We sell electronics kits to school clubs and first-time contest entrants. We need a two-wheel line follower robot car kit with its own carrying case, because loose kits arrive at contests with parts missing or broken.

1. Volume is 200 kits a year.
2. The robot follows black tape 20 mm wide on a white floor by itself. Track boards may meet with steps of up to 2 mm.
3. It reaches at least 0.5 m/s on the level when freshly charged, and drives for 3 hours on a charge.
4. Our lessons use the Uno R3 format, so the controller must keep its 68.6 x 53.4 mm outline, mounting holes and header positions, with a USB type B socket.
5. Connected to a computer with its battery switched off, the robot must not drive.
6. A beginner builds it with hand tools, without soldering or glue. The battery comes out for charging without dismantling the robot.
7. A jammed wheel or a shorted lead must not lead to overheating.
8. The case holds the built robot, with space beside it for a charger and tools measuring 25 x 150 x 80 mm. It is carried level in two hands.
9. The closed case fits a shelf space of 330 x 230 x 150 mm over everything that sticks out. Robot and case together weigh no more than 1.5 kg, without charger and tools.
10. The closed case doubles as a display stand, and a light nudge must not roll the robot off it.
11. Knocks in the case must not switch the robot on.
12. Use is indoors and dry, at 10 to 35 °C.

We are a small kit maker with 3D printers, a soldering bench and hand tools. Nearby firms do laser cutting, machining, sheet metal, moulding and circuit boards, and we buy catalogue parts freely.

## Design

**What the track and the shelf ask for**

I allow 0.4 kg for the robot. Accelerating at 1 m/s² takes 0.4 N, and rolling drag at 5% of the weight adds 0.2 N. That is 0.6 N shared by two wheels. For handling I assume a 20 N push through the caster or one wheel. The case sees about 1.5 kg with tools in it.

**Two driven wheels and a caster**

Four driven wheels would grip better, but they scrub sideways in every bend. They would also put two motors on each driver channel: 2 x 1.2 A at stall is 2.4 A, and the channel is rated at 2 A. Two wheels with a swivel caster steer by speed difference alone.

The treads are 132 mm apart and the caster pivot is 84 mm ahead of the axle. The roller sweeps 26 mm around that pivot and passes about 2 mm in front of the cell holder.

**Drive**

I buy complete TT gearmotors, 1:48, with 65 mm wheels that push on to the shaft's flats. At 200 gearmotor pairs a year there is no case for making gears or tyres.

- Speed: 200 rpm x 0.204 m is 0.68 m/s unloaded at 6 V, which is what the driver leaves of full cells.
- Torque: 0.3 N x 0.0325 m is 0.01 N m per wheel, against 0.025 rated and 0.08 stalled.
- Bearings: a 2 N wheel load acts about 17 mm outside the outer journal and puts about 4 N on it. Over 5.4 x 1.7 mm that is 0.4 MPa, low for a plain plastic bearing.
- Structure: each gearbox bolts to a PETG mount under the deck. A 20 N push at the tread gives up to about 10 MPa in the mount's lug. PETG holds around 45, and perhaps half that across its layers.

The caster's swivel and roller are free and need no drive.

**Getting the line sensors near the floor**

Reflective heads want to be close to the tape. With a level deck the lenses would ride 34 mm up, which is hopeless. Long brackets could bring them to 3 mm, but a 2 mm board step would then almost touch them.

I use a caster 36.5 mm tall, about 10 mm too short for a level deck. The robot runs nose down by about 8°, and the lenses ride 14 mm above the floor. When the caster swings right round they rise to 20 mm. That runs past the heads' range, so they need taller spacers. For the variation, each sensor board has a trimmer and a comparator.

The heads are 49 mm apart across the track and straddle the 20 mm tape. The left board is splayed by 38°, because its plugs would otherwise hit a caster nut. Its head therefore sits 31 mm from the centreline and the right one 18 mm, so the robot tracks slightly off centre. Each board hangs on one screw, and the builder can swing the right one out to match.

**Cells under the deck, boards on top**

At 4.6 W, three hours take 13.8 Wh. Six AA rechargeables would do it, but they weigh about 160 g, and three abreast in 1.2 mm walls are 46 mm wide where the inner ends of the gearmotors' shafts leave 44 mm. Two protected 18650 cells weigh 92 g and hold 2.2 Ah x 7.4 V = 16.3 Wh.

Their bought holder is 39.6 mm wide and hangs between the motors. The cells centre 17 mm ahead of the axle, which helps to keep the caster on the floor. The controller and the 43 mm driver board fill the top side by side, 97 mm across on a 98 mm deck.

**Printed deck**

A laser-cut sheet would be flat and quick, but it would need loose spacers and nuts under every board. I print the deck in PLA, 3 mm thick, with ten bosses in one piece and heat-set inserts that we fit before dispatch.

It prints flat, so it bends along its layers. The waist is 51 mm wide, less three 3 mm slots. With 20 N at the roller, 33 mm ahead of the slots' rear ends, the stress is 660 N mm / 63 mm³, about 10 MPa. At the front mount screws it is 20 N x 83 mm / 130 mm³, about 13 MPa. PLA holds around 50.

**Power, heat and leads**

The driver is an L298N dual bridge. It drops about 2.4 V, so at 0.4 A it gives off 1 W. A finned aluminium sink with about 30 cm² of surface should run some 33 K above the air. A slotted PETG guard stands 2 mm clear of it. One of its feet shares a driver screw, and the other has a peg in a free hole of the board.

The cells feed the driver through the holder's switch, and the controller through that switch and a diode. USB and the power jack therefore reach only the controller and the sensors. A resettable fuse in the holder holds 1.35 A. Another in each motor's line holds 0.5 A and is meant to trip on a stalled motor. The boards' small surface-mounted parts, such as the diode, the motors' fuses and cut-outs and the comparators, are not drawn, nor is the label that warns of the hot sink.

There are 19 leads, and none is soldered to a board. Six run from two keyed plugs under the controller. Jumpers join the boards and sensors, with their slack wrapped through slots in the deck's waist. A printed cradle between holder and deck carries the supply leads. Its two ribs stand 2.7 mm beyond the switch knob.

**Case that is also the stand**

The robot measures about 181 x 158 mm and about 89 mm high over its jumper loops. The case is 200 x 190 mm inside with 5 mm walls, which leaves 32 mm beside the robot. A 2 mm partition, printed in one with the case, leaves 28 mm of that for tools and 2 mm of play for the robot. Case and lid are printed in PLA, since moulds this large make no sense for 200 sets a year.

The lid has a recess 6 mm deep. To climb out, a wheel needs a push of 0.7 times the load on it. The lid sits on a tongue and lifts straight off. It has no latch, so the case has to be carried level by its two end handles. These are strong enough: 7.5 N on each gives about 0.2 MPa in its bars.

**Building and servicing it**

We fit the inserts, assemble the boards and solder the motor tags and the holder's fuse and leads. The builder then works in this order:

1. Screw the mounts and the caster under the deck.
2. Screw the boards on top, and the guard over the heat sink.
3. Bolt on the gearmotors.
4. Lay the leads in the cradle, and fix cradle and holder.
5. Plug in and clamp the leads, and hang the sensors.
6. Push on the wheels and put in the cells.

For charging, one M2.5 screw frees the holder's cover, which slides 4 mm and drops off.

**Check against the brief**

The changes named below hold up the release, and so do four tests: following the tape, the motors' trip times, the heat under the sink's guard, and the running time at 10 °C.

- Volume, 200 a year: not shown. Only printing, sawn bar, circuit boards and catalogue parts are used, but cases and lids come to about 170 kg of printing a year, and the case is 294 mm long over its handles. Printer hours and bed size must be confirmed.
- Following 20 mm tape: open. The TCRT5000 is specified for 0.2 to 15 mm and rides at 14 to 20. Its 1.4 mm spacer must grow by about 6 mm, with a longer screw, before the track test.
- 2 mm steps: met by calculation. The roller needs about 1 N, and the wheels give 1.5 N at rated torque.
- 0.5 m/s freshly charged: met, about 0.65 m/s under load. Speed falls as the cells empty.
- 3 hours: 16.3 Wh / 4.6 W = 3.5 h at room temperature; at 10 °C it has to be timed.
- Uno R3 format and USB type B: met for the outline, the holes, the four rows of headers along the edges and the 2 x 3 pin programming header. Without that last one, a shield that plugs into it wouldn't work.
- No driving from USB with the battery off: met, the diode blocks that path.
- Hand tools, no solder or glue, removable cells: met.
- Jams and shorts: fuses and cut-outs fitted; trip times to be tested, also with nearly empty cells, when a stalled motor draws less. The cells' protection may cut off only at 2.5 V each, and with 5 V left the motor draws 1.2 A x 2.6 / 6 = 0.5 A. A 0.5 A fuse surely trips only near 1 A, and one small enough to trip here would not hold the running 0.2 A beside the warm sink. So an electronic cut-out on the driver stops any motor that takes over 0.4 A for 2 seconds, and holds it off until the robot is switched off. It reads 0.1 V at 0.4 A across a 0.25 ohm resistor at the bridge's sense pin for that motor, and pulls the motor's enable pin low. A short in the sensors' 5 V leads may not trip the holder's fuse, so that line needs a smaller one on the controller, not yet in the design.
- Robot and tools in the case: met for size, 28 mm against 25 behind the partition, with 2 mm of play for the robot. Lengthwise it can roll 19 mm and strike its sensors, so the case needs a stop, which isn't in the model yet.
- Shelf space: met, 294 x 200 x 133 mm over handles and grips, against 330 x 230 x 150.
- 1.5 kg: estimated at 1.25 kg, to be weighed. Printed solid, case and lid alone would be about 1.3 kg, so their fill must be fixed first.
- Display stand: met for a light nudge.
- Switch safe from knocks: met. The guard ribs keep the case's walls off it, but the end of a tool narrower than the 16 mm between them could still work it. That switch is also the only stop. So the partition between robot and tools runs the full length of the case and ends 2 mm under the lid.
- 10 to 35 °C: met for the printed parts away from the heat sink. PLA softens near 55 °C, so the kit must not be left in a hot car. The heat sink may approach 70 °C in the warmest room, so a label on the deck behind it and the building guide warn of it. The slotted PETG guard keeps fingers off it, and with that guard on, the heat of the sink and of the PLA deck close under it has to be measured. If the deck nears 55 °C, it must be printed in PETG.

design.py (build123d, millimetres) builds the pieces and their assembly, and ends with product, the parts list, where each made piece names the folder of its shop programs. Its other words: bodies: what moves as one, the first standing still; joins: how the copies of a body hold; joints: a tree, each at 0 in the pose drawn; after: joints that move first; holds_by: the pair that keeps a setting, or hand, or load; loose: taken away before the rest moves; stops: copies that meet at the end of a range; couples: gears, screws, belts and cables; cables: drawn only; order: each copy with the way it comes from, and how far; show: about six seconds of the product at work; yearly: how many are made in a year; spec: the ratings, loads, sizes and flows of such a product; turn: leaves its place by turning; drives: what moves each axis. Part 1 of 3:

FILE: design.py
"""Two-wheel line follower, standing on the lid of its printed carrying case."""
from math import acos, asin, atan2, cos, degrees, hypot, pi, radians, sin, tan

from build123d import *


ON_BASE = (Align.CENTER, Align.CENTER, Align.MIN)
HANGING = (Align.CENTER, Align.CENTER, Align.MAX)
FROM_X = (Align.MIN, Align.CENTER)
UPSIDE_DOWN, ALONG_X = Rot(180, 0, 0), Rot(0, 90, 0)

# ---- Case and lid
CASE_L, CASE_W, CASE_H, CASE_R, CASE_WALL, CASE_FOOT_R = 210, 200, 109, 20, 5, 10
TONGUE_T, TONGUE_H, LID_PLAY = 2.4, 4, 0.5  # the rim's tongue locates the lid
PARTITION_T, PARTITION_GAP, TOOL_BAY_W = 2, 2, 28  # the gap is under the lid
HANDLE_REACH, HANDLE_W, HANDLE_TOP, HANDLE_T, HANDLE_BAR, HANDLE_R = 42, 100, 101, 19.5, 10, 8
GUSSET_REACH, GUSSET_DROP, HANDLE_EDGE_R = 15, 21, 2
LID_H, LID_RECESS, LID_BORDER, LID_SLOPE, LID_BLEND = 19, 6, 9, 2.5, 4
GRIP_H, GRIP_TOP, GRIP_FOOT, GRIP_LIP = 5, 54, 124, 2
BAND_L, BAND_H, BAND_DEPTH = 172, 12, 0.5
LID_FLOOR = CASE_H + LID_H - LID_RECESS

# ---- Bought 65 mm wheel: z runs outward from the middle of the tread
WHEEL_D, WHEEL_W, RIM_D, RIM_BORE, RIM_FACE_BORE = 65, 26, 52, 48.4, 45.4
BAND_D, BEAD_W, BEAD_STRETCH = 54, 2.6, 1.2  # the tyre's beads hook over the rim's middle band and grip the rim
HUB_PLAY, HUB_RIB_FLATS, HUB_RIB_W, HUB_RIB_PITCH = 0.1, 3.6, 0.7, 2  # only the ribs grip the shaft's flats, with about 50 N
SPOKES, SPOKE_FACE, SPOKE_T, SPOKE_TIP, SPOKE_ROOT_R, SPOKE_ANGLE = 5, 11.8, 2.6, 5.2, 11, 100
CUP_D, CUP_FLOOR_D, CUP_DEPTH, HUB_D, HUB_END, DIMPLE_AT = 18, 15, 3.4, 9.5, -15.1, 15
TREAD_BLOCKS, TREAD_DEPTH, GROOVE_W, GROOVE_AT, TYRE_WALL = 20, 0.7, 1, 5.5, 2.5
RIM_STEP, SIDEWALL_RING_D, SIDEWALL_RING_W = 0.6, 56.5, 0.6
DRAFT = 0.7

# ---- Bought TT gearmotor: z runs along the output shaft, away from the wheel, and x toward the motor
BOX_REAR, BOX_FRONT, BOX_H, BOX_W, BOX_R, BOX_WALL, BOX_SIDE = -11.2, 25.8, 22.3, 18.7, 4, 1.25, 1.5
TAB_L, TAB_W, TAB_T, TAB_HOLE, TAB_HOLE_AT = 5, 5, 3, 2.8, -13.7
NECK_END, NECK_D, NECK_W = 37.3, 22, 17.1
HOOK_AT, HOOK_L, HOOK_W, HOOK_H = 30.5, 4, 5, 2.2
BOLT_X, BOLT_PITCH, BOLT_HOLE = 20.6, 17.5, 3.1
SHELL_SCREWS, SHELL_SCREW_SEAT, SHELL_SCREW_L = [(22.9, 5.2), (22.9, -5.2)], 7.35, 14  # on the inboard side
SHELL_PEGS, SHELL_PEG_D = [(-8.3, 8.3), (-8.3, -8.3)], 1.5
PEG_D, PEG_H = 4, 2
CORNER_HOLES_X, CORNER_HOLE_D, CORNER_HOLE_DEPTH = (-8.3, 23.9), 1.8, 4
COLLAR_D, STUB_COLLAR_Z = 7, 6.2
SHAFT_D, SHAFT_FLATS, SHAFT_OUT, FLAT_L, JOURNAL_BORE = 5.4, 3.7, 9, 8, 5.6
PIN_D, PIN_L, PIN_FROM, CORE_L, PIN_SEAT, MOTOR_PLAY = 2, 16, -8.4, 34, 2.04, 0.05
RUNNING_BORE, TIGHT_BORE, CORE_STOP_D, LEAD_IN, END_FLOAT = 2.03, 1.97, 1.5, 0.3, 0.05
MOTOR_AT, MOTOR_D, MOTOR_FLATS, MOTOR_L, MOTOR_CAP_L, MOTOR_BOSS_D, MOTOR_CAP_BOSS_D = 26.5, 20, 15, 25, 5, 6, 10
CRIMP_TAB_W, CRIMP_TAB_L, TAG_W, TAG_T, TAG_ROOT, TAG_EYE = 2.2, 2.4, 2.2, 0.3, 3.5, 8
STRAP_T, STRAP_W, STRAP_EYE_W, STRAP_RING_W, STRAP_RING_BORE, STRAP_FROM, STRAP_BEND_R = 1, 8, 12, 14, 10.4, 27.5, 2
STRAP_STRETCH = 0.3  # it pulls the motor on to its seat
# Gear train, 32/8 x 36/9 x 27/18 x 30/15 = 48. Each gear: teeth, profile shift, z from, z to
MODULE, PRESSURE_ANGLE, BACKLASH, MOST_ADDENDUM = 0.5, 20, 0.1, 1.3
MOTOR_PINION, CROWN_TEETH = (8, 0.5, 0, 4.6), 32
CROWN_PINION, SECOND_WHEEL = (9, 0.45, -1.55, 3), (36, -0.45, -1, 0.8)
SECOND_PINION, THIRD_WHEEL = (18, 0, -4.1, -1), (27, 0, -3.9, -1.6)
THIRD_PINION, OUTPUT_WHEEL = (15, 0.15, -6.9, -3.9), (30, -0.15, -7.2, -4.3)
CROWN_R_IN, CROWN_R_OUT, CROWN_TIP, CROWN_BACK, PINION_AT = 7.8, 9, 1.75, 4.2, 18.8
LAYSHAFT_X = MODULE * (CROWN_PINION[0] + SECOND_WHEEL[0]) / 2

# ---- Chassis: x forward, y to the left, z square to the deck, from the middle of the axle
MOTOR_Y, WHEEL_OUT = 40.5, 79
MOUNT_Z, MOUNT_T, DECK_T, EDGE_R = 11.4, 2.8, 3, 0.8
DECK_UNDER = MOUNT_Z + MOUNT_T
DECK_TOP = DECK_UNDER + DECK_T
DECK_REAR, DECK_HALF, SHOULDER_X, WAIST_HALF, NOSE_BACK, NOSE_FRONT = -34, 49, 50.5, 25.5, 93, 123
DECK_CORNERS = [  # x, y, radius
    (DECK_REAR, DECK_HALF, 5), (SHOULDER_X, DECK_HALF, 12), (SHOULDER_X, WAIST_HALF, 9), (NOSE_BACK, WAIST_HALF, 5), (NOSE_BACK, 56, 9), (NOSE_FRONT, 27.5, 45)]
NOSE_SLOT_X, NOSE_SLOT_PITCH, NOSE_SLOT_L, SLOT_W = 103.5, 19, 13, 3
WAIST_SLOT_X, WAIST_SLOT_PITCH, WAIST_SLOT_L = 72, 20.5, 15
SPARE_HOLES = [(100.5, 35), (100.5, -35), (117.5, 0)]
SOCKET_NOTCH, SUPPLY_SLOT = (-24, -30.5, 27, 11), (30, 16.2, 4, 8)  # x, y, length, width: for the controller's plugs and the driver's supply leads
M3_HOLE, M25_HOLE, M3_SINK_D = 3.4, 2.9, 5.7
MOUNT_REAR, MOUNT_FRONT, FLANGE_STEP_X, FLANGE_Y = -9.5, 42, 27, 19
LUG_REAR, LUG_FRONT, LUG_T, LUG_BOTTOM = 6, 26, 5.5, -13.5
MOUNT_SCREWS, MOUNT_BOSS_H = [(-5, 24.5), (14, 24.5)], 3.6  # the sunk heads and the inserts centre the mount without play
NUT_FLATS, NUT_HEX_H, NUT_H = 5.5, 2.4, 4  # ISO 10511 M3
INSERT_L, M3_INSERT_D, M25_INSERT_D = 4, 4, 3.5  # heat-set, so that boards, motors and cell holder need no nuts
M3_BOSS_D, M25_BOSS_D, HOLDER_BOSS_D, HOLDER_BOSS_H = 6.6, 5.8, 8, 2

# ---- Caster: z up, from the top of its plate
CASTER_X, CASTER_H, CASTER_TRAIL, CASTER_SWUNG = 84, 36.5, 13.5, 60
CASTER_HOLES, CASTER_EAR_R, CASTER_T = (24.5, 29), 4, 1
RACE_D, BALL_CIRCLE_R, BALL_D, BALLS, BALL_Z, KINGPIN_D = 24, 9.3, 3, 14, -3.5, 5
ROLLER_D, ROLLER_W, ROLLER_CROWN_R, AXLE_D, FORK_GAP = 25, 13, 30, 4, 14
ROLLER_Z = ROLLER_D / 2 - CASTER_H

# ---- Boards: each has its underside at z = 0
PCB_T, PITCH, POST, POST_GRIP = 1.6, 2.54, 0.64, 0.6  # a socket's sprung contact is narrower than the post
PIN_DRILL, FINE_DRILL, TERMINAL_DRILL, JACK_DRILL, LUG_DRILL = 1, 0.8, 1.3, 1.6, 2.3
# Controller: outline, holes and headers of the Arduino Uno R3 format
UNO_AT, UNO_BOSS_H = (-32, -48.5), 4.4
UNO_OUTLINE = [(0, 0), (66.04, 0), (66.04, 2.54), (68.58, 5.08), (68.58, 37.85), (66.04, 40.39), (66.04, 51.82), (64.52, 53.34), (0, 53.34)]
UNO_HOLES, UNO_HOLE_D = [(13.97, 2.54), (15.24, 50.8), (66.04, 7.62), (66.04, 35.56)], 3.2
POWER_ROW, ANALOG_ROW, HIGH_ROW, LOW_ROW = (27.94, 2.54, 8), (50.8, 2.54, 6), (18.8, 50.8, 10), (45.72, 50.8, 8)  # first pin, pins
SOCKET_H, USB_AT, JACK_AT = 8.5, (-6.3, 38.1), (-1.8, 8.4)
USB_PINS, USB_LUGS = [(15, -1.25), (15, 1.25), (13, 1.25), (13, -1.25)], [(10.29, 6.02), (10.29, -6.02)]  # type B: VBUS, D-, D+, ground
JACK_PINS = [(13, 0), (7, 0), (10, -4.7)]
PROGRAMMING_AT, PROGRAMMING_PINS = (64.9, 27.94), [(x * PITCH / 2, y * PITCH) for x in (-1, 1) for y in (-1, 0, 1)]
# Two keyed JST XH sockets hang under the controller, for the cells and for the sensors' supply
SUPPLY_ROW, SENSOR_ROW = (4.4, 18.5, 2), (14.4, 18.5, 4)  # middle, ways
XH_PITCH, XH_END, XH_FRONT, XH_BACK, XH_H, XH_FLOOR, XH_WALL = 2.5, 2.45, -2.35, 3.4, 7, 2, 0.75
XH_MATED_H, XH_FLANGE_T, XH_KEY_W, XH_PLAY = 9.8, 0.8, 1, 0.05
# Driver
DRIVER_AT, DRIVER_SIZE, DRIVER_HOLE_PITCH, DRIVER_BOSS_H = (4.5, 27), 43, 37, 3.4
DRIVER_HOLES = [(x * DRIVER_HOLE_PITCH / 2, y * DRIVER_HOLE_PITCH / 2) for x, y in ((-1, 1), (1, -1), (-1, -1), (1, 1))]
SINK_FACE, SINK_W, SINK_H, SINK_BASE, SINK_FIN_L, SINK_WING_L, SINK_FIN_T, SINK_FINS = -12, 23.2, 24, 2.5, 6, 6.5, 1.2, 6
SINK_WEB, SINK_THREAD_L, SINK_TAP_DRILL = 4.6, 4.5, 2.05  # between the middle fins, tapped for the chip and for a screw from under the board
SINK_FOOT = (SINK_FACE - SINK_WEB / 2, 0)
SINK_GUARD_GAP, SINK_GUARD_T, SINK_GUARD_SLOT, SINK_GUARD_PITCH, SINK_GUARD_FOOT = 2, 1.6, 3.2, 5.2, 2  # slots too narrow for a finger
BRIDGE_W, BRIDGE_FOOT, BRIDGE_SCREW_Z, BRIDGE_TAB_T = 20, 5.2, 20, 1.6
BRIDGE_PINS = [(4.5 if k % 2 else 9.58, (k - 7) * PITCH / 2) for k in range(15)]
TERMINAL_PITCH, TERMINAL_D, TERMINAL_H = 5, 7.6, 10
CLAMP_D, CLAMP_L, CLAMP_SEAT, CLAMP_ROOF = 2.5, 4.5, 7.5, 5.2  # a terminal's M2.5 screw
SUPPLY_TERMINAL, MOTOR_TERMINAL, INPUT_HEADER = (17.4, -6.6), (7.6, 14.6), (18.6, 7.2)
# Line sensor: x forward from its screw. The lenses ride 14 above the floor running straight, and up to 20 as the caster swings round
SENSOR_X, SENSOR_Y, SENSOR_SPACER_H = 117.5, 18.5, 1.4
SENSOR_SWUNG = (2, 38)  # the left one is swung outward, so that its plugs clear the caster's nut
SENSOR_REAR, SENSOR_L, SENSOR_W, SENSOR_HOLE_D = -7.5, 31, 14, 3.2
SENSOR_HEADER_X, TRIMMER_AT, HEAD_X, HEAD_DROP = -5.7, (9.2, -1), 20.2, 10
TRIMMER_PINS = [(-PITCH, -PITCH / 2), (0, PITCH / 2), (PITCH, -PITCH / 2)]
HEAD_PINS = [(x * PITCH / 2, y * 2.75) for y in (1, -1) for x in (-y, y)]  # cathode, anode, collector and emitter of a TCRT5000 that hangs under the board
# Jumper plugs and pin headers
PLUG_L, PLUG_W, HEADER_T, HEADER_FACE, POST_L = 12, 2.5, 2.5, -4, 6
CRIMP_W, CRIMP_FROM, CRIMP_TO = 1.7, 0.8, 10

# ---- Cell holder: hangs open side down between the motors
HOLDER_X, HOLDER_L, HOLDER_W, HOLDER_H, HOLDER_WALL, HOLDER_COVER_T = 10.5, 91, 39.6, 20.1, 1.2, 1.4
CELL_D, CELL_L, CELL_Y, CELL_BAY, CONTACT_T = 18.4, 69, 9.3, (-30.7, 44.3), 0.5  # 18650 with its protection board
HOLDER_SCREWS, HOLDER_PAD_H = [(-8, 0), (29, 0)], 2.2
CRADLE_REAR, CRADLE_FRONT, CRADLE_W, CRADLE_H, CRADLE_WINDOW = -33, 33, 33.6, 5, (7, 0, 22, 22)  # x, y, length, width
LEAD_HOLE_X, LEAD_HOLE_L, LEAD_HOLE_W, LEAD_BAY_L, LEAD_WAY_Y, LEAD_WAY_W, LEAD_WAY_H = -26, 7, 9, 18.5, 7.5, 7, 3.2
GUARD_GAP, GUARD_W, GUARD_L, GUARD_DROP = 16, 5, 5, 15
COVER_SCREW, COVER_HOOKS_X, COVER_HOOK_L, COVER_HOOK_Z, COVER_HOOK_T, COVER_SLIDE = (-40.5, 14.5), (-22, 7, 36), 3.6, 2.4, 1.2, 4
FUSE_X, FUSE_D, FUSE_T, FUSE_PITCH = -38.4, 9, 3, 5.1
SWITCH_TRAVEL, SWITCH_KNOB = 3, 4

# ---- The robot stands across the lid, pitched nose down until its roller touches
STANDS_AT, HEADING, PITCH_DOWN = (-15, 18), -50, 0
for _ in range(8):
    roller_lean = asin(sin(radians(PITCH_DOWN)) * sin(radians(CASTER_SWUNG)))
    roller_height = ROLLER_CROWN_R - (ROLLER_CROWN_R - ROLLER_D / 2) * cos(roller_lean)
    nose_drop = WHEEL_D / 2 - roller_height + (DECK_UNDER + ROLLER_Z) * cos(radians(PITCH_DOWN))
    PITCH_DOWN = degrees(asin(nose_drop / (CASTER_X - CASTER_TRAIL * cos(radians(CASTER_SWUNG)))))


def polar(r, angle):
    return r * cos(angle), r * sin(angle)


def shifted(points, by):
    return [(x + by[0], y + by[1]) for x, y in points]


def pin_row(x, y, count):
    return [(x + k * PITCH, y) for k in range(count)]


def across(x, y, count, pitch=PITCH):
    return [(x, y + (k - (count - 1) / 2) * pitch) for k in range(count)]


def case_outline(inset=0):
    return RectangleRounded(CASE_L - 2 * inset, CASE_W - 2 * inset, CASE_R - inset)


# ======== Case and lid
def make_case():
    wall, tip, under = CASE_L / 2, CASE_L / 2 + HANDLE_REACH, HANDLE_TOP - HANDLE_T
    with BuildPart() as handle:
        with BuildSketch(Plane.XY.offset(under - GUSSET_DROP)) as plan:
            with Locations((wall - CASE_WALL, 0)):
                Rectangle(HANDLE_REACH + CASE_WALL, HANDLE_W, align=FROM_X)
            fillet(plan.vertices().group_by(Axis.X)[-1], HANDLE_R)
            with Locations((wall + HANDLE_BAR, 0)):
                Rectangle(HANDLE_REACH - 2 * HANDLE_BAR, HANDLE_W - 2 * HANDLE_BAR, align=FROM_X, mode=Mode.SUBTRACT)
            fillet(plan.wires().sort_by(SortBy.LENGTH)[0].vertices().group_by(Axis.X)[-1], 6)
            fillet(plan.wires().sort_by(SortBy.LENGTH)[0].vertices().group_by(Axis.X)[0], 3)
        extrude(amount=HANDLE_T + GUSSET_DROP)
        fillet(handle.edges().group_by(Axis.Z)[-1].filter_by(lambda e: e.center().X > wall - CASE_WALL + 1), HANDLE_EDGE_R)
        with BuildSketch(Plane.XZ) as gusset:
            Polygon((wall, under - GUSSET_DROP), (tip + 1, under - GUSSET_DROP), (tip + 1, under), (wall + GUSSET_REACH * 0.7, under), align=None)
            fillet(gusset.vertices().group_by(Axis.Y)[-1].sort_by(Axis.X)[0], 12)
        extrude(amount=HANDLE_W, both=True, mode=Mode.SUBTRACT)
        fillet(handle.edges().filter_by_position(Axis.Z, under - 0.1, under + 0.1).sort_by(Axis.X)[-1], HANDLE_EDGE_R)
    with BuildPart() as case:
        with BuildSketch():
            case_outline()
        extrude(amount=CASE_H)
        fillet(case.edges().group_by(Axis.Z)[0], CASE_FOOT_R)
        chamfer(case.edges().group_by(Axis.Z)[-1], 0.4)
        with BuildSketch(Plane.XY.offset(CASE_H)):
            case_outline(CASE_WALL - TONGUE_T)
        extrude(amount=TONGUE_H)
        chamfer(case.edges().group_by(Axis.Z)[-1], 0.8)
        with PolarLocations(0, 2):
            add(handle.part)
        with BuildSketch(Plane.XY.offset(CASE_WALL)):
            case_outline(CASE_WALL)
        extrude(amount=CASE_H, mode=Mode.SUBTRACT)
        fillet(case.edges().filter_by_position(Axis.Z, CASE_WALL - 0.1, CASE_WALL + 0.1).filter_by(lambda e: e.bounding_box().size.Z < 0.1), CASE_FOOT_R - CASE_WALL)
        # A partition keeps the tools away from the robot's switch; its top stands up into the lid
        with BuildSketch(Plane.XZ.offset(TOOL_BAY_W + CASE_WALL - CASE_W / 2)):
            end, top = CASE_L / 2 - CASE_WALL + 1, LID_FLOOR - CASE_WALL - PARTITION_GAP
            Polygon((-end, CASE_WALL - 1), (end, CASE_WALL - 1), (end, top - 4), (end - 4, top), (4 - end, top), (-end, top - 4), align=None)
        extrude(amount=PARTITION_T)
    return case.part


def make_lid():
    floor, rebate = LID_H - LID_RECESS, CASE_WALL - TONGUE_T - LID_PLAY
    with BuildPart() as lid:
        with BuildSketch():
            case_outline()
        extrude(amount=LID_H)
        chamfer(lid.edges().group_by(Axis.Z)[0], 0.4)
        # The border rises to a finger grip at each end
        with BuildSketch(Plane.YZ):
            Polygon((-GRIP_FOOT / 2, LID_H), (GRIP_FOOT / 2, LID_H), (GRIP_TOP / 2, LID_H + GRIP_H), (-GRIP_TOP / 2, LID_H + GRIP_H), align=None)
        extrude(amount=CASE_L / 2, both=True)
        with BuildSketch(Plane.XZ):
            top, edge = LID_H + GRIP_H, CASE_L / 2
            Polygon((edge, top - 2 * GRIP_LIP - 1), (edge + GRIP_LIP, top - GRIP_LIP - 1), (edge + GRIP_LIP, top), (edge, top), align=None)
            mirror(about=Plane.YZ)
        extrude(amount=GRIP_TOP / 2, both=True)
        with BuildSketch(Plane.XY.offset(floor)):
            RectangleRounded(CASE_L - 2 * (LID_BORDER + LID_SLOPE), CASE_W - 2 * (LID_BORDER + LID_SLOPE), 12)
        slope = extrude(amount=LID_RECESS, taper=-degrees(atan2(LID_SLOPE, LID_RECESS)), mode=Mode.SUBTRACT)
        extrude(slope.faces().sort_by(Axis.Z)[-1], amount=GRIP_H, dir=(0, 0, 1), mode=Mode.SUBTRACT)
        fillet(lid.faces().filter_by(Plane.XY).filter_by_position(Axis.Z, floor - 0.1, floor + 0.1).edges(), LID_BLEND)
        with Locations((0, CASE_W / 2, 0), (0, -CASE_W / 2, 0)):
            Box(BAND_L, 2 * BAND_DEPTH, BAND_H, align=ON_BASE, mode=Mode.SUBTRACT)
        # Hollow underneath, with a rebate for the case's tongue
        with BuildSketch():
            case_outline(CASE_WALL)
        extrude(amount=floor - CASE_WALL, mode=Mode.SUBTRACT)
        with BuildSketch():
            case_outline(rebate)
        room = extrude(amount=TONGUE_H, mode=Mode.SUBTRACT)
        extrude(room.faces().sort_by(Axis.Z)[-1], amount=3.2, taper=45, mode=Mode.SUBTRACT)
    return lid.part


# ======== Deck and motor mounts
CASTER_SCREWS = [(CASTER_X + s * CASTER_HOLES[0] / 2, s * CASTER_HOLES[1] / 2) for s in (-1, 1)]
SENSOR_SCREWS = [(SENSOR_X, -SENSOR_Y), (SENSOR_X, SENSOR_Y)]
UNO_SCREWS, DRIVER_BOSSES = shifted(UNO_HOLES, UNO_AT), shifted(DRIVER_HOLES, DRIVER_AT)
DRIVER_SCREWS = DRIVER_BOSSES[:2]
DECK_MOUNT_SCREWS = [(x, s * y) for s in (-1, 1) for x, y in MOUNT_SCREWS]


def make_deck():
    with BuildPart() as deck:
        with BuildSketch() as plan:
            Polygon(*[(x, -y) for x, y, _ in DECK_CORNERS], *[(x, y) for x, y, _ in DECK_CORNERS[::-1]], align=None)
            for x, y, radius in DECK_CORNERS:
                fillet(plan.vertices().filter_by(lambda v: hypot(v.X - x, abs(v.Y) - y) < 0.01), radius)
            with Locations(*across(NOSE_SLOT_X, 0, 3, NOSE_SLOT_PITCH)):
                SlotOverall(NOSE_SLOT_L, SLOT_W, rotation=90, mode=Mode.SUBTRACT)
            with Locations(*across(WAIST_SLOT_X, 0, 3, WAIST_SLOT_PITCH)):
                SlotOverall(WAIST_SLOT_L, SLOT_W, mode=Mode.SUBTRACT)
            for x, y, length, width in (SOCKET_NOTCH, SUPPLY_SLOT):
                with Locations((x, y)):
                    RectangleRounded(length, width, 1.5, mode=Mode.SUBTRACT)
        extrude(amount=DECK_T)
        fillet(deck.faces().sort_by(Axis.Z)[-1].outer_wire().edges(), EDGE_R)
        with Locations((0, 0, DECK_T)):
            with Locations(*UNO_SCREWS):
                Cylinder(M25_BOSS_D / 2, UNO_BOSS_H, align=ON_BASE)
            with Locations(*DRIVER_BOSSES):
                Cylinder(M3_BOSS_D / 2, DRIVER_BOSS_H, align=ON_BASE)
            with Locations(*HOLDER_SCREWS):
                Cylinder(HOLDER_BOSS_D / 2, HOLDER_BOSS_H, align=ON_BASE)
                Hole(M3_INSERT_D / 2)
            with Locations(*UNO_SCREWS):
                Hole(M25_HOLE / 2)
            with Locations(*DRIVER_SCREWS, *CASTER_SCREWS):
                Hole(M3_HOLE / 2)
            with Locations(*SPARE_HOLES):
                Hole(1.5)
            with Locations(*SENSOR_SCREWS, *DECK_MOUNT_SCREWS):
                CounterSinkHole(M3_HOLE / 2, M3_SINK_D / 2, counter_sink_angle=90)
        for places, d in ((UNO_SCREWS, M25_INSERT_D), (DRIVER_SCREWS, M3_INSERT_D)):
            with Locations(*places):
                Cylinder(d / 2, INSERT_L, align=ON_BASE, mode=Mode.SUBTRACT)
    return deck.part


def mount_shape():
    """The left mount: a flange under the deck and a lug beside the gearbox."""
    face, edge = MOTOR_Y - BOX_W / 2, MOTOR_Y + BOX_W / 2
    back = face - LUG_T
    with BuildPart() as mount:
        with BuildSketch(Plane.XY.offset(MOUNT_Z)) as plan:
            Polygon((MOUNT_REAR, FLANGE_Y), (FLANGE_STEP_X, FLANGE_Y), (FLANGE_STEP_X, back), (MOUNT_FRONT, back), (MOUNT_FRONT, edge), (MOUNT_REAR, edge), align=None)
            fillet(plan.vertices(), 3)
        extrude(amount=MOUNT_T)
        fillet(mount.edges().group_by(Axis.Z)[0], MOUNT_T / 2)
        with BuildSketch(Plane.XZ.offset(-face)) as lug:
            Polygon((LUG_REAR, MOUNT_Z), (LUG_REAR, -4), (BOLT_X - 5, LUG_BOTTOM), (LUG_FRONT, LUG_BOTTOM), (LUG_FRONT, MOUNT_Z), align=None)
            fillet(lug.vertices().filter_by(lambda v: v.Y < 0), 4)
        extrude(amount=LUG_T)
        # Inserts take the deck's screws from above and the gearbox's bolts from behind the lug
        with Locations(*[(x, y, DECK_UNDER) for x, y in MOUNT_SCREWS]):
            Cylinder(HOLDER_BOSS_D / 2, MOUNT_T + MOUNT_BOSS_H, align=HANGING)
            CounterBoreHole(M3_HOLE / 2, M3_INSERT_D / 2, INSERT_L + 0.4, depth=MOUNT_T + MOUNT_BOSS_H)
        with Locations(Plane.XZ.offset(-back)):
            with Locations(*across(BOLT_X, 0, 2, BOLT_PITCH)):
                CounterBoreHole(M3_HOLE / 2, M3_INSERT_D / 2, INSERT_L, depth=LUG_T)
        # The gearbox's peg is its pilot
        with Locations(Plane.ZX.offset(face) * Pos(0, LAYSHAFT_X)):
            CounterSinkHole(PEG_D / 2 + 0.2, PEG_D / 2 + 0.7, depth=PEG_H + 0.5, counter_sink_angle=90)
    return mount.part


def make_left_mount():
    return mount_shape()


def make_right_mount():
    with BuildPart() as mount:
        add(mirror(mount_shape(), Plane.XZ, mode=Mode.PRIVATE))
    return mount.part


def make_cradle():
    """Stands between the cell holder and the deck, carries the leads over the holder's back, and guards the switch"""
    holder_rear, bay_rear = HOLDER_X - HOLDER_L / 2 - 0.2, LEAD_HOLE_X - LEAD_HOLE_L / 2
    slot_x, slot_y, slot_l, slot_w = SUPPLY_SLOT
    with BuildPart() as cradle:
        with BuildSketch() as plan:
            with Locations((CRADLE_REAR, 0)):
                Rectangle(CRADLE_FRONT - CRADLE_REAR, CRADLE_W, align=FROM_X)
            with Locations(*across(holder_rear - GUARD_L, 0, 2, GUARD_GAP + GUARD_W)):
                Rectangle(2 * GUARD_L, GUARD_W, align=FROM_X)
            with Locations(CRADLE_WINDOW[:2]):
                Rectangle(*CRADLE_WINDOW[2:], mode=Mode.SUBTRACT)
            with Locations((slot_x, slot_y)):
                Rectangle(2 * slot_l, slot_w + 1, mode=Mode.SUBTRACT)
            fillet(plan.vertices(), 1)
            with Locations(*HOLDER_SCREWS):
                Circle(M3_HOLE / 2, mode=Mode.SUBTRACT)
            # Room for the tip of the driver's inner screw
            with Locations(DRIVER_SCREWS[1]):
                Circle(M3_INSERT_D / 2, mode=Mode.SUBTRACT)
        extrude(amount=CRADLE_H)
        # Ways for the leads: a bay that opens toward the controller's plugs, one way to the sensors, one to the driver
        with BuildSketch():
            with Locations((bay_rear, 0)):
                Rectangle(LEAD_BAY_L, 2 * LEAD_WAY_Y + LEAD_WAY_W, align=FROM_X)
            with Locations((bay_rear, -LEAD_WAY_Y)):
                Rectangle(LEAD_BAY_L + LEAD_WAY_H, CRADLE_W, align=(Align.MIN, Align.MAX))
            with Locations(*across(bay_rear, 0, 2, 2 * LEAD_WAY_Y)):
                Rectangle(HOLDER_L, LEAD_WAY_W, align=FROM_X)
            with Locations((CRADLE_WINDOW[0] + CRADLE_WINDOW[2] / 4, LEAD_WAY_Y)):
                Rectangle(HOLDER_L, CRADLE_W, align=Align.MIN)
        extrude(amount=LEAD_WAY_H, mode=Mode.SUBTRACT)
        # Two ribs behind the holder stand 2.7 beyond the switch's knob, with a finger's room between them
        with BuildSketch():
            with Locations(*across(holder_rear - GUARD_L, 0, 2, GUARD_GAP + GUARD_W)):
                RectangleRounded(GUARD_L, GUARD_W, 1, align=FROM_X)
        extrude(amount=-GUARD_DROP)
        chamfer(cradle.edges().group_by(Axis.Z)[0], 0.6)
    return cradle.part


def make_sensor_spacer():
    """Keeps the solder joints off the deck"""
    with BuildPart() as spacer:
        Cylinder(3.25, SENSOR_SPACER_H, align=ON_BASE)
        Hole(M3_HOLE / 2)
    return spacer.part


def make_sink_guard():
    """Keeps fingers off the heat sink; one foot shares a driver screw, the other has a peg in the board's free hole"""
    length, width, height = 2 * (SINK_BASE + SINK_FIN_L + SINK_GUARD_GAP), SINK_W + 2 * SINK_GUARD_GAP, SINK_H + SINK_GUARD_GAP
    foot_x, foot_y, slot_from = -DRIVER_HOLE_PITCH / 2 - SINK_FACE, DRIVER_HOLE_PITCH / 2, 2 * SINK_GUARD_FOOT
    with BuildPart() as guard:
        Box(length + 2 * SINK_GUARD_T, width + 2 * SINK_GUARD_T, height + SINK_GUARD_T, align=ON_BASE)
        with Locations((foot_x, 0)):
            Box(6, 2 * foot_y + 6, SINK_GUARD_FOOT, align=ON_BASE)
        Box(length, width, height, align=ON_BASE, mode=Mode.SUBTRACT)
        # Slots through the ends, the sides and the roof
        with Locations(*[at + (slot_from,) for at in across(0, 0, 5, SINK_GUARD_PITCH)]):
            Box(2 * length, SINK_GUARD_SLOT, SINK_H - slot_from, align=ON_BASE, mode=Mode.SUBTRACT)
        with Locations(*[(x, 0, slot_from) for _, x in across(0, 0, 4, SINK_GUARD_PITCH)]):
            Box(SINK_GUARD_SLOT, 2 * width, SINK_H - slot_from, align=ON_BASE, mode=Mode.SUBTRACT)
        with Locations(*[at + (height,) for at in across(0, 0, 5, SINK_GUARD_PITCH)]):
            Box(length - 2, SINK_GUARD_SLOT, 4, mode=Mode.SUBTRACT)
        with Locations((foot_x, foot_y)):
            Hole(M3_HOLE / 2)
        with Locations((foot_x, -foot_y)):
            Cylinder(M3_HOLE / 2 - 0.1, PCB_T - 0.2, align=HANGING)
    return guard.part


# ======== Bought: wheel
def shaft_section(play=0):
    """The gearmotor's standard shaft: 5.4 across, 3.7 over its two flats."""
    with BuildSketch() as section:
        Circle((SHAFT_D + play) / 2)
        Rectangle(2 * SHAFT_D, SHAFT_FLATS + play, mode=Mode.INTERSECT)
    return section.sketch


def make_rim():
    half, seat, lean = WHEEL_W / 2, WHEEL_W / 2 - BEAD_W, tan(radians(DRAFT))
    back, floor = SPOKE_FACE - SPOKE_T, SPOKE_FACE - CUP_DEPTH
    with BuildPart() as rim:
        with BuildSketch(Plane.XZ) as barrel:
            band, lip = BAND_D / 2 - seat * lean, RIM_FACE_BORE / 2
            outside = [(RIM_D / 2, -half), (RIM_D / 2, -seat), (band, -seat), (BAND_D / 2, 0), (band, seat), (RIM_D / 2, seat), (RIM_D / 2, half)]
            inside = [(lip + RIM_STEP, half), (lip, SPOKE_FACE), (lip - RIM_STEP, SPOKE_FACE - RIM_STEP), (lip - 2 * RIM_STEP, SPOKE_FACE - RIM_STEP),
                      (lip - 2 * RIM_STEP, back), (RIM_BORE / 2 - (half + back) * lean, back)]
            Polygon((RIM_BORE / 2, -half), *outside, *inside, align=None)
            fillet(barrel.vertices().group_by(Axis.Y)[-1], 0.8)
        revolve(axis=Axis.Z)
        with BuildSketch(Plane.XY.offset(back)) as star:
            tip = RIM_BORE / 2
            spoke = [(tip, -SPOKE_TIP / 2 / tip), (tip, SPOKE_TIP / 2 / tip), (SPOKE_ROOT_R, pi / SPOKES)]
            Polygon(*[polar(r, angle + 2 * pi * k / SPOKES) for k in range(SPOKES) for r, angle in spoke], align=None)
            fillet(star.vertices().filter_by(lambda v: hypot(v.X, v.Y) < SPOKE_ROOT_R + 1), 3)
        spokes = extrude(amount=SPOKE_T, mode=Mode.PRIVATE)
        add(spokes.chamfer(0.5, None, spokes.edges().group_by(Axis.Z)[-1]))
        # A rib behind each spoke, and the hub
        with BuildSketch(Plane.XY.offset(back).reverse()):
            with PolarLocations(HUB_D / 2 - 1, SPOKES):
                Rectangle(RIM_BORE / 2 - HUB_D / 2 + 1.5, 1.5, align=FROM_X)
        extrude(amount=6, taper=DRAFT)
        with BuildSketch(Plane.XZ):
            Polygon((0, HUB_END), (HUB_D / 2 - (floor - HUB_END) * lean, HUB_END), (HUB_D / 2, floor - 2), (CUP_FLOOR_D / 2 + 1.2, floor - 2),
                    (CUP_D / 2 + 1.2, back), (0, back), align=None)
        revolve(axis=Axis.Z)
        with BuildSketch(Plane.XZ):
            Polygon((0, floor + 1), (HUB_D / 2 - 0.4, floor + 1), (HUB_D / 2, floor), (CUP_FLOOR_D / 2, floor), (CUP_D / 2, SPOKE_FACE), (0, SPOKE_FACE), align=None)
        revolve(axis=Axis.Z, mode=Mode.SUBTRACT)
        with Locations((0, 0, SPOKE_FACE)):
            with PolarLocations(DIMPLE_AT, SPOKES):
                Cone(0.8, 1.3, 0.6, align=HANGING, mode=Mode.SUBTRACT)
        with BuildSketch(Plane.XY.offset(HUB_END)):
            add(shaft_section(HUB_PLAY))
        extrude(amount=FLAT_L + 0.3, mode=Mode.SUBTRACT)
        chamfer(rim.faces().sort_by(Axis.Z)[0].inner_wires()[0].edges(), 0.4)
        with BuildSketch(Plane.YZ):
            rib, wall = HUB_RIB_FLATS / 2, SHAFT_FLATS / 2 + HUB_PLAY
            Polygon((wall, HUB_END + 0.5), (wall, HUB_END + FLAT_L + 0.3), (rib, HUB_END + FLAT_L + 0.3), (rib, HUB_END + 1.5), align=None)
            mirror(about=Plane.YZ)
        ribs = extrude(amount=HUB_RIB_W / 2, both=True, mode=Mode.PRIVATE)
        with GridLocations(HUB_RIB_PITCH, 0, 2, 1):
            add(ribs)
        with Locations((0, 0, HUB_END + FLAT_L)):
            Cone(1.75, 1.55, floor - 1 - HUB_END - FLAT_L, align=ON_BASE, mode=Mode.SUBTRACT)
    return rim.part


def make_tyre():
    half, seat, crown, bead = WHEEL_W / 2, WHEEL_W / 2 - BEAD_W, WHEEL_D / 2, (RIM_D - BEAD_STRETCH) / 2
    with BuildPart() as tyre:
        with BuildSketch(Plane.XZ) as section:
            with BuildLine():
                Polyline((crown - 3.3, seat), (bead, seat), (bead, half), (crown - 0.7, half))
                ThreePointArc((crown - 0.7, half), (crown, 0), (crown - 0.7, -half))
                Polyline((crown - 0.7, -half), (bead, -half), (bead, -seat), (crown - 3.3, -seat))
                ThreePointArc((crown - 3.3, -seat), (crown - TYRE_WALL, 0), (crown - 3.3, seat))
            make_face()
            fillet(section.vertices().group_by(Axis.X)[-1], 3.2)
            with Locations((crown - TREAD_DEPTH - 0.1, GROOVE_AT), (crown - TREAD_DEPTH - 0.1, -GROOVE_AT), (crown - TREAD_DEPTH, 0.0)):
                Rectangle(2, GROOVE_W, align=FROM_X, mode=Mode.SUBTRACT)
            with Locations(*across(SIDEWALL_RING_D / 2, 0, 2, WHEEL_W)):
                Circle(SIDEWALL_RING_W / 2, mode=Mode.SUBTRACT)
        revolve(axis=Axis.Z)
        with BuildPart(mode=Mode.PRIVATE) as grooves:
            for side, stagger in ((1, 0), (-1, 180 / TREAD_BLOCKS)):
                with Locations(Rot(0, 0, stagger) * Pos(crown + 1.4 - TREAD_DEPTH + 0.2, 0, side * GROOVE_AT / 2) * Rot(-15, 0, 0)):
                    Box(2.8, GROOVE_W, GROOVE_AT)
                with Locations(Rot(0, 0, stagger + 180 / TREAD_BLOCKS) * Pos(crown + 0.2, 0, side * (GROOVE_AT + 4)) * Rot(0, -side * 11, 0) * Rot(25, 0, 0)):
                    Box(2.8, 1.4, 8.6)
        with PolarLocations(0, TREAD_BLOCKS):
            add(grooves.part, mode=Mode.SUBTRACT)
    return tyre.part


# ======== Bought: gearbox of the TT gearmotor; it comes closed and greased
def involute(angle):
    return tan(angle) - angle


def half_tooth(teeth, shift, r):
    """Half the angle that an involute tooth takes up at radius r."""
    alpha, pitch_r = radians(PRESSURE_ANGLE), MODULE * teeth / 2
    thickness = MODULE * (pi / 2 + 2 * shift * tan(alpha)) - BACKLASH / 2
    return thickness / (2 * pitch_r) + involute(alpha) - involute(acos(min(1, pitch_r * cos(alpha) / r)))


def add_teeth(teeth, shift, z_from, z_to):
    """Adds a spur gear, with a tooth on +x, to the piece being built."""
    pitch_r = MODULE * teeth / 2
    root, tip = pitch_r - MODULE * (1.2 - shift), pitch_r + MODULE * min(1 + shift, MOST_ADDENDUM)
    foot = max(root, pitch_r * cos(radians(PRESSURE_ANGLE)))
    with BuildSketch() as outline:
        with BuildLine():
            for k in range(teeth):
                mid = 2 * pi * k / teeth
                rising, falling = ([polar(r, mid + s * half_tooth(teeth, shift, r)) for r in (foot, (foot + tip) / 2, tip)] for s in (-1, 1))
                gap = [polar(root, mid + half_tooth(teeth, shift, foot)), polar(root, mid + 2 * pi / teeth - half_tooth(teeth, shift, foot))]
                ThreePointArc(*rising)
                Line(rising[-1], falling[-1])
                ThreePointArc(*falling)
                Polyline(*([falling[0], *gap, polar(foot, mid + 2 * pi / teeth - half_tooth(teeth, shift, foot))] if foot > root else gap))
        make_face()
    extrude(Pos(0, 0, z_from) * outline.sketch, amount=z_to - z_from, dir=(0, 0, 1))


def add_bore(d, mouth, end):
    """Bores the piece being built along z, with a lead-in at the mouth."""
    with Locations(Pos(0, 0, mouth) * (UPSIDE_DOWN if end > mouth else Location())):
        CounterSinkHole(d / 2, d / 2 + LEAD_IN, depth=abs(end - mouth), counter_sink_angle=90)


def make_motor_pinion():
    """Pressed on until it is flush with the shaft's end."""
    with BuildPart() as gear:
        add_teeth(*MOTOR_PINION)
        add_bore(TIGHT_BORE, MOTOR_PINION[3], MOTOR_PINION[2])
    return gear.part


def make_crown_gear():
    """Face teeth for the motor's pinion: at each radius a rack of the pressure angle that the pinion has there."""
    teeth, shift = MOTOR_PINION[:2]
    ratio, face = CROWN_TEETH / teeth, CROWN_PINION[3]
    with BuildPart() as tooth:
        for r in (CROWN_R_IN, CROWN_R_OUT):
            rolling = r / ratio
            flank = tan(acos(MODULE * teeth / 2 * cos(radians(PRESSURE_ANGLE)) / rolling))
            half = pi * r / CROWN_TEETH - rolling * half_tooth(teeth, shift, rolling) - BACKLASH / 2
            width = lambda z: min(half + (z - rolling) * flank, pi * r / CROWN_TEETH - 0.1)
            with BuildSketch(Plane.YZ.offset(r)):
                Polygon((-width(face), face), (-width(CROWN_TIP), CROWN_TIP), (width(CROWN_TIP), CROWN_TIP), (width(face), face), align=None)
        loft(ruled=True)
    with BuildPart() as gear:
        add_teeth(*CROWN_PINION)
        with Locations((0, 0, face)):
            Cylinder(CROWN_R_OUT + 0.1, CROWN_BACK - face, align=ON_BASE)
        with PolarLocations(0, CROWN_TEETH):
            add(tooth.part)
        add_bore(RUNNING_BORE, CROWN_PINION[2], CROWN_BACK)
    return gear.part


def cluster(wheel, pinion):
    with BuildPart() as gear:
        add_teeth(*wheel)
        add_teeth(*pinion)
        add_bore(RUNNING_BORE, pinion[2], wheel[3])
    return gear.part


def make_second_gear():
    return cluster(SECOND_WHEEL, SECOND_PINION)


def make_third_gear():
    return cluster(THIRD_WHEEL, THIRD_PINION)


def add_stub(side, z_from):
    """Adds one end of the output shaft: thrust collar, journal and flats."""
    wall, end = BOX_W / 2 - BOX_SIDE - 0.15, BOX_W / 2 + SHAFT_OUT
    outward = Plane.XY if side > 0 else Plane.XY.reverse()
    with Locations(outward.offset(z_from)):
        Cylinder(COLLAR_D / 2, wall - z_from, align=ON_BASE)
        Cylinder(SHAFT_D / 2, end - FLAT_L - z_from, align=ON_BASE)
    extrude(outward.offset(end - FLAT_L) * shaft_section(), amount=FLAT_L)


def make_output_gear():
    """The core bottoms on a shoulder here and in the stub, which leaves the second gear its float."""
    with BuildPart() as gear:
        add_teeth(*OUTPUT_WHEEL)
        add_stub(-1, -OUTPUT_WHEEL[2])
        chamfer(gear.edges().group_by(Axis.Z)[0], LEAD_IN)
        Hole(CORE_STOP_D / 2)
        add_bore(TIGHT_BORE, OUTPUT_WHEEL[3], -CORE_L / 2)
    return gear.part


def make_inner_stub():
    sleeve = SECOND_WHEEL[3] + 0.2
    with BuildPart() as stub:
        add_stub(1, STUB_COLLAR_Z)
        chamfer(stub.edges().group_by(Axis.Z)[-1], LEAD_IN)
        # The sleeve keeps the second gear in its place
        with Locations((0, 0, sleeve)):
            Cone(1.85, 1.95, STUB_COLLAR_Z - sleeve, align=ON_BASE)
        Hole(CORE_STOP_D / 2)
        add_bore(TIGHT_BORE, sleeve, CORE_L / 2)
    return stub.part


def motor_section(d, flats):
    with BuildSketch() as section:
        Circle(d / 2)
        Rectangle(d, flats, mode=Mode.INTERSECT)
    return section.sketch


def half_shell(boss_z, seat_z):
    """What both shells share, from the parting face up; the layshaft's boss ends at boss_z, and its seat at seat_z."""
    top, roof, inner = BOX_W / 2, BOX_W / 2 - BOX_SIDE, BOX_H / 2 - BOX_WALL
    with BuildPart() as shell:
        extrude(Plane.YZ.offset(BOX_FRONT - 1) * motor_section(NECK_D, NECK_W), amount=NECK_END - BOX_FRONT + 2)
        split(bisect_by=Plane.XY)
        split(bisect_by=Plane((NECK_END, 0, 0), z_dir=(-1, 0, -tan(radians(DRAFT)))))
        with BuildSketch() as plan:
            with Locations((BOX_REAR, 0)):
                Rectangle(BOX_FRONT - BOX_REAR, BOX_H, align=FROM_X)
            fillet(plan.vertices().group_by(Axis.X)[0], BOX_R)
        extrude(amount=top, taper=DRAFT)
        with Locations((BOX_REAR - TAB_L, 0)):
            Box(TAB_L + 0.5, TAB_W, TAB_T / 2, align=(Align.MIN, Align.CENTER, Align.MIN))
        with BuildSketch(Plane.XZ):
            Polygon((HOOK_AT, NECK_W / 2), (HOOK_AT + HOOK_L, NECK_W / 2), (HOOK_AT + 1.6, NECK_W / 2 + HOOK_H), (HOOK_AT, NECK_W / 2 + HOOK_H), align=None)
        extrude(amount=HOOK_W / 2, both=True)
        with Locations((0, 0, top)):
            Cylinder(3.8, 0.5, align=ON_BASE)
        # The gears' room, and the slot for the motor's pinion
        with BuildSketch():
            half = [(-inner, 6.2), (-7.6, 6.2), (-6.2, 7.6), (-6.2, inner), (17.2, inner), (17.2, 7.9), (20.9, 3.4)]
            Polygon(*[(x, -y) for x, y in half], *half[::-1], align=None)
        extrude(amount=roof, taper=DRAFT, mode=Mode.SUBTRACT)
        with BuildSketch():
            with Locations((PINION_AT, 0)):
                Rectangle(MOTOR_AT - 1.7 - PINION_AT, 6.6, align=FROM_X)
        extrude(amount=SHELL_SCREW_SEAT - 1, taper=DRAFT, mode=Mode.SUBTRACT)
        extrude(Plane.YZ.offset(MOTOR_AT) * motor_section(MOTOR_D + MOTOR_PLAY, MOTOR_FLATS + MOTOR_PLAY), amount=MOTOR_L, mode=Mode.SUBTRACT)
        with Locations(Plane.YZ.offset(MOTOR_AT - 1)):
            Cylinder((MOTOR_BOSS_D + MOTOR_PLAY) / 2, 3, mode=Mode.SUBTRACT)
        with Locations((LAYSHAFT_X, 0, boss_z)):
            Cone(2.1, 2.2, roof - boss_z, align=ON_BASE)
        with Locations(Pos(LAYSHAFT_X, 0, boss_z) * UPSIDE_DOWN):
            CounterSinkHole(PIN_SEAT / 2, PIN_SEAT / 2 + LEAD_IN, depth=seat_z - boss_z, counter_sink_angle=90)
        add_bore(JOURNAL_BORE, roof, BOX_W)
        with Locations(*[at + (top,) for x in CORNER_HOLES_X for at in across(x, 0, 2, BOLT_PITCH)]):
            Hole(CORNER_HOLE_D / 2, CORNER_HOLE_DEPTH)
        with Locations((TAB_HOLE_AT, 0)):
            Hole(TAB_HOLE / 2)
        with Locations(*across(BOLT_X, 0, 2, BOLT_PITCH)):
            Cone(BOLT_HOLE / 2 + top * tan(radians(0.6)), BOLT_HOLE / 2, top, align=ON_BASE, mode=Mode.SUBTRACT)
    return shell.part


def make_outer_shell():
    with BuildPart() as shell:
        add(half_shell(END_FLOAT - THIRD_PINION[2], -PIN_FROM))
        with Locations(*SHELL_SCREWS):
            Cone(0.82, 0.74, 7.8, align=ON_BASE, mode=Mode.SUBTRACT)
        with Locations(*SHELL_PEGS):
            Cylinder(SHELL_PEG_D / 2 + 0.02, 2.8, align=ON_BASE, mode=Mode.SUBTRACT)
    return shell.part


def make_inner_shell():
    with BuildPart() as shell:
        add(half_shell(CROWN_BACK + END_FLOAT, PIN_FROM + PIN_L + 0.3))
        with Locations((LAYSHAFT_X, 0, BOX_W / 2)):
            Cone(PEG_D / 2, PEG_D / 2 - 0.2, PEG_H, align=ON_BASE)
        with Locations(*SHELL_SCREWS):
            Cone(1.15, 1.07, SHELL_SCREW_SEAT, align=ON_BASE, mode=Mode.SUBTRACT)
            with Locations((0, 0, SHELL_SCREW_SEAT)):
                Cone(2, 2.05, BOX_W / 2 - SHELL_SCREW_SEAT, align=ON_BASE, mode=Mode.SUBTRACT)
        with Locations(*SHELL_PEGS):
            Cone(SHELL_PEG_D / 2 - 0.15, SHELL_PEG_D / 2, 2.2, align=HANGING)
    return shell.part


STRAP_END, STRAP_HALF = MOTOR_AT + MOTOR_L - STRAP_STRETCH, NECK_W / 2 + 0.05
STRAP_EYE_L, STRAP_WINDOW_L, STRAP_WINDOW_W = 11, 5.5, HOOK_W + 1


def strap_side():
    """One edge of a leg, from the eye to the ring."""
    eye, bend, ring = STRAP_FROM + STRAP_EYE_L, STRAP_END - STRAP_BEND_R, STRAP_RING_W / 2
    return [(STRAP_FROM, STRAP_EYE_W / 2), (eye, STRAP_EYE_W / 2), (eye + 2, STRAP_W / 2), (bend - 4, STRAP_W / 2), (bend, ring), (bend + 4, ring)]


def make_strap():
    with BuildPart() as strap:
        with BuildSketch(Plane.XZ) as bent:
            with Locations((STRAP_FROM, 0)):
                Rectangle(STRAP_END + STRAP_T - STRAP_FROM, 2 * (STRAP_HALF + STRAP_T), align=FROM_X)
                Rectangle(STRAP_END - STRAP_FROM, 2 * STRAP_HALF, align=FROM_X, mode=Mode.SUBTRACT)
            fillet(bent.vertices().filter_by_position(Axis.X, STRAP_END - 0.1, STRAP_END + 0.1), STRAP_BEND_R)
            fillet(bent.vertices().filter_by_position(Axis.X, STRAP_END + STRAP_T - 0.1, STRAP_END + STRAP_T + 0.1), STRAP_BEND_R + STRAP_T)
        extrude(amount=STRAP_RING_W, both=True)
        with BuildSketch() as plan:
            Polygon(*[(x, -y) for x, y in strap_side()], *strap_side()[::-1], align=None)
            with Locations((HOOK_AT, 0)):
                Rectangle(STRAP_WINDOW_L, STRAP_WINDOW_W, align=FROM_X, mode=Mode.SUBTRACT)
        extrude(amount=BOX_W, both=True, mode=Mode.INTERSECT)
        with Locations(Plane.YZ.offset(STRAP_END)):
            Cylinder(STRAP_RING_BORE / 2, 4, mode=Mode.SUBTRACT)
    return strap.part


# ======== Bought: the gearmotor's size 130 motor, shaft along +z from its front face
def add_crimp_tabs(length, mode):
    """Two tabs of the can hold the end cap in its notches."""
    with BuildSketch(Plane.XY.offset(MOTOR_CAP_L - MOTOR_L)) as tabs:
        Circle(MOTOR_D / 2)
        Circle(MOTOR_D / 2 - 0.6, mode=Mode.SUBTRACT)
        Rectangle(2 * MOTOR_D, CRIMP_TAB_W, mode=Mode.INTERSECT)
    extrude(tabs.sketch, amount=-length, mode=mode)


def make_motor_can():
    with BuildPart() as can:
        extrude(motor_section(MOTOR_D, MOTOR_FLATS), amount=MOTOR_CAP_L - MOTOR_L)
        extrude(Pos(0, 0, -0.6) * motor_section(MOTOR_D - 1.2, MOTOR_FLATS - 1.2), amount=-MOTOR_L, mode=Mode.SUBTRACT)
        add_crimp_tabs(CRIMP_TAB_L, Mode.ADD)
        Cylinder(MOTOR_BOSS_D / 2, 1.6, align=ON_BASE)
        Hole(PIN_D / 2 + 0.02)
    return can.part


def make_motor_magnet():
    with BuildPart() as magnet:
        with BuildSketch(Plane.XY.offset(-2.5)):
            add(motor_section(MOTOR_D - 1.2, MOTOR_FLATS - 2.4))
            Circle(6.7, mode=Mode.SUBTRACT)
            with Locations((3.6, 0)):
                Rectangle(MOTOR_D, MOTOR_D, align=FROM_X, mode=Mode.INTERSECT)
        extrude(amount=-13)
    return magnet.part


def make_motor_cap():
    with BuildPart() as cap:
        extrude(Pos(0, 0, -MOTOR_L) * motor_section(MOTOR_D, MOTOR_FLATS), amount=MOTOR_CAP_L)
        fillet(cap.edges().group_by(Axis.Z)[0], 1)
        add_crimp_tabs(MOTOR_CAP_L, Mode.SUBTRACT)
        extrude(Pos(0, 0, 1.6 - MOTOR_L) * motor_section(MOTOR_D - 4, MOTOR_FLATS - 4), amount=MOTOR_CAP_L, mode=Mode.SUBTRACT)
        with Locations((0, 0, -MOTOR_L)):
            Cylinder(MOTOR_CAP_BOSS_D / 2, 1.8, align=HANGING)
        Hole(PIN_D / 2 + 0.02)
    return cap.part


def make_motor_tag():
    """Lies on the end cap's flat, under the strap; its eye is at the origin."""
    with BuildPart() as tag:
        with BuildSketch():
            SlotCenterPoint((0, (TAG_ROOT - TAG_EYE) / 2), (0, 0), TAG_W)
            Circle(0.5, mode=Mode.SUBTRACT)
        extrude(amount=TAG_T)
    return tag.part


def make_motor_rotor():
    with BuildPart() as rotor:
        with BuildSketch(Plane.XY.offset(-4)):
            Circle(6.4)
            with PolarLocations(4.6, 3):
                SlotOverall(6, 1.6, mode=Mode.SUBTRACT)
        extrude(amount=-10)
        with BuildSketch(Plane.XZ):
            Polygon((0, MOTOR_AT - PINION_AT), (1, MOTOR_AT - PINION_AT), (1, -0.75), (2, -0.75), (2, -2), (4.8, -2), (4.8, -16), (2, -16), (2, 1.75 - MOTOR_L),
                    (1, 1.75 - MOTOR_L), (1, -MOTOR_L - 2.6), (0, -MOTOR_L - 2.6), align=None)
        revolve(axis=Axis.Z)
    return rotor.part


# ======== Bought: 25 mm swivel caster
def make_caster_plate():
    with BuildPart() as plate:
        with BuildSketch():
            RectangleRounded(CASTER_HOLES[0] + 2 * CASTER_EAR_R, CASTER_HOLES[1] + 2 * CASTER_EAR_R, CASTER_EAR_R)
            with GridLocations(*CASTER_HOLES, 2, 2):
                Circle(1.8, mode=Mode.SUBTRACT)
        extrude(amount=-CASTER_T)
        # Upper race, and the centre rivet that keeps the fork on
        with BuildSketch(Plane.XZ):
            race, under = BALL_Z + BALL_D / 2, BALL_Z - BALL_D / 2 - CASTER_T - 0.1
            Polygon((0, -CASTER_T), (RACE_D / 2, -CASTER_T), (RACE_D / 2 - 1, race), (KINGPIN_D / 2, race), (KINGPIN_D / 2, under), (5, under),
                    (4, under - 1.4), (0, under - 1.4), align=None)
        revolve(axis=Axis.Z)
    return plate.part


def make_caster_fork():
    race = BALL_Z - BALL_D / 2
    with BuildPart() as fork:
        with BuildSketch(Plane.XZ) as leg:
            Polygon((-8, race), (-CASTER_TRAIL - 5.2, ROLLER_Z - 2), (-CASTER_TRAIL + 1, ROLLER_Z - 7), (8, race - 6), (8, race), align=None)
            fillet(leg.vertices().filter_by(lambda v: v.Y < ROLLER_Z), 4)
        extrude(amount=FORK_GAP / 2 + CASTER_T, both=True)
        Box(4 * CASTER_H, FORK_GAP, 4 * CASTER_H, mode=Mode.SUBTRACT)
        with BuildSketch(Plane.XZ):
            rim = BALL_CIRCLE_R + BALL_D / 2 + 0.05
            Polygon((KINGPIN_D / 2 + 0.1, race), (KINGPIN_D / 2 + 0.1, race - CASTER_T), (RACE_D / 2 - 1, race - CASTER_T), (RACE_D / 2, race),
                    (RACE_D / 2, race + 2.4), (rim, race + 2.4), (rim, race), align=None)
        revolve(axis=Axis.Z)
        with Locations(Plane.XZ * Pos(-CASTER_TRAIL, ROLLER_Z)):
            Hole(AXLE_D / 2)
    return fork.part


def make_caster_axle():
    half = FORK_GAP / 2 + CASTER_T
    with BuildPart() as axle:
        with BuildSketch(Plane.XZ):
            with BuildLine():
                Polyline((0, 0), (AXLE_D / 2, 0), (AXLE_D / 2, half), (3.5, half))
                RadiusArc((3.5, half), (0, half + 1.6), -4.7)
                Line((0, half + 1.6), (0, 0))
            make_face()
            mirror(about=Plane.XZ)
        revolve(axis=Axis.Z)
    return axle.part

def make_caster_roller():
    half, r = ROLLER_W / 2, ROLLER_D / 2
    shoulder = r - ROLLER_CROWN_R * (1 - cos(asin(half / ROLLER_CROWN_R)))
    with BuildPart() as roller:
        with BuildSketch(Plane.XZ) as section:
            with BuildLine():
                side = [(AXLE_D / 2 + 0.1, half + 0.3), (4, half + 0.3), (4.6, half - 2), (8.6, half - 2), (9.2, half), (shoulder, half)]
                Polyline(*[(x, -z) for x, z in side[::-1]], *side)
                ThreePointArc((shoulder, half), (r, 0), (shoulder, -half))
            make_face()
            fillet(section.vertices().group_by(Axis.X)[-1], 1)
        revolve(axis=Axis.Z)
    return roller.part


def make_caster_balls():
    with BuildPart() as balls:
        Cylinder(BALL_CIRCLE_R + BALL_D / 2 + 0.05, 0.6)
        Hole(BALL_CIRCLE_R - BALL_D / 2 - 0.6)
        with PolarLocations(BALL_CIRCLE_R, BALLS):
            Sphere(BALL_D / 2)
    return balls.part


# ======== Boards
def drilled_board(outline, holes):
    """holes: {diameter: places}"""
    with BuildPart() as board:
        with BuildSketch():
            Polygon(*outline, align=None)
            for d, places in holes.items():
                with Locations(*places):
                    Circle(d / 2, mode=Mode.SUBTRACT)
        extrude(amount=PCB_T)
    return board.part


def rectangle_corners(x0, x1, width):
    return [(x0, -width / 2), (x1, -width / 2), (x1, width / 2), (x0, width / 2)]


DRIVER_OUTLINE = rectangle_corners(-DRIVER_SIZE / 2, DRIVER_SIZE / 2, DRIVER_SIZE)
SENSOR_OUTLINE = rectangle_corners(SENSOR_REAR, SENSOR_REAR + SENSOR_L, SENSOR_W)
SUPPLY_PINS, INPUT_PINS = across(*SUPPLY_TERMINAL, 3, TERMINAL_PITCH), across(*INPUT_HEADER, 4)
MOTOR_PINS = [[(MOTOR_TERMINAL[0] + k * TERMINAL_PITCH / 2, s * MOTOR_TERMINAL[1]) for k in (-1, 1)] for s in (-1, 1)]
SENSOR_PINS = across(SENSOR_HEADER_X, 0, 4)


def keyed_row(x, y, ways):
    return [(x + (k - (ways - 1) / 2) * XH_PITCH, y) for k in range(ways)]


def make_controller_board():
    rows = [p for row in (POWER_ROW, ANALOG_ROW, HIGH_ROW, LOW_ROW) for p in pin_row(*row)] + keyed_row(*SUPPLY_ROW) + keyed_row(*SENSOR_ROW)
    return drilled_board(UNO_OUTLINE, {UNO_HOLE_D: UNO_HOLES, PIN_DRILL: rows + shifted(USB_PINS, USB_AT) + shifted(PROGRAMMING_PINS, PROGRAMMING_AT), LUG_DRILL: shifted(USB_LUGS, USB_AT),
        JACK_DRILL: shifted(JACK_PINS, JACK_AT)})


def make_driver_board():
    return drilled_board(DRIVER_OUTLINE, {M3_HOLE: DRIVER_HOLES, M25_HOLE: [SINK_FOOT], PIN_DRILL: shifted(BRIDGE_PINS, (SINK_FACE, 0)) + INPUT_PINS,
        TERMINAL_DRILL: SUPPLY_PINS + MOTOR_PINS[0] + MOTOR_PINS[1]})


def make_sensor_board():
    return drilled_board(SENSOR_OUTLINE, {SENSOR_HOLE_D: [(0, 0)], PIN_DRILL: SENSOR_PINS,
        FINE_DRILL: shifted(TRIMMER_PINS, TRIMMER_AT) + shifted(HEAD_PINS, (HEAD_X, 0))})
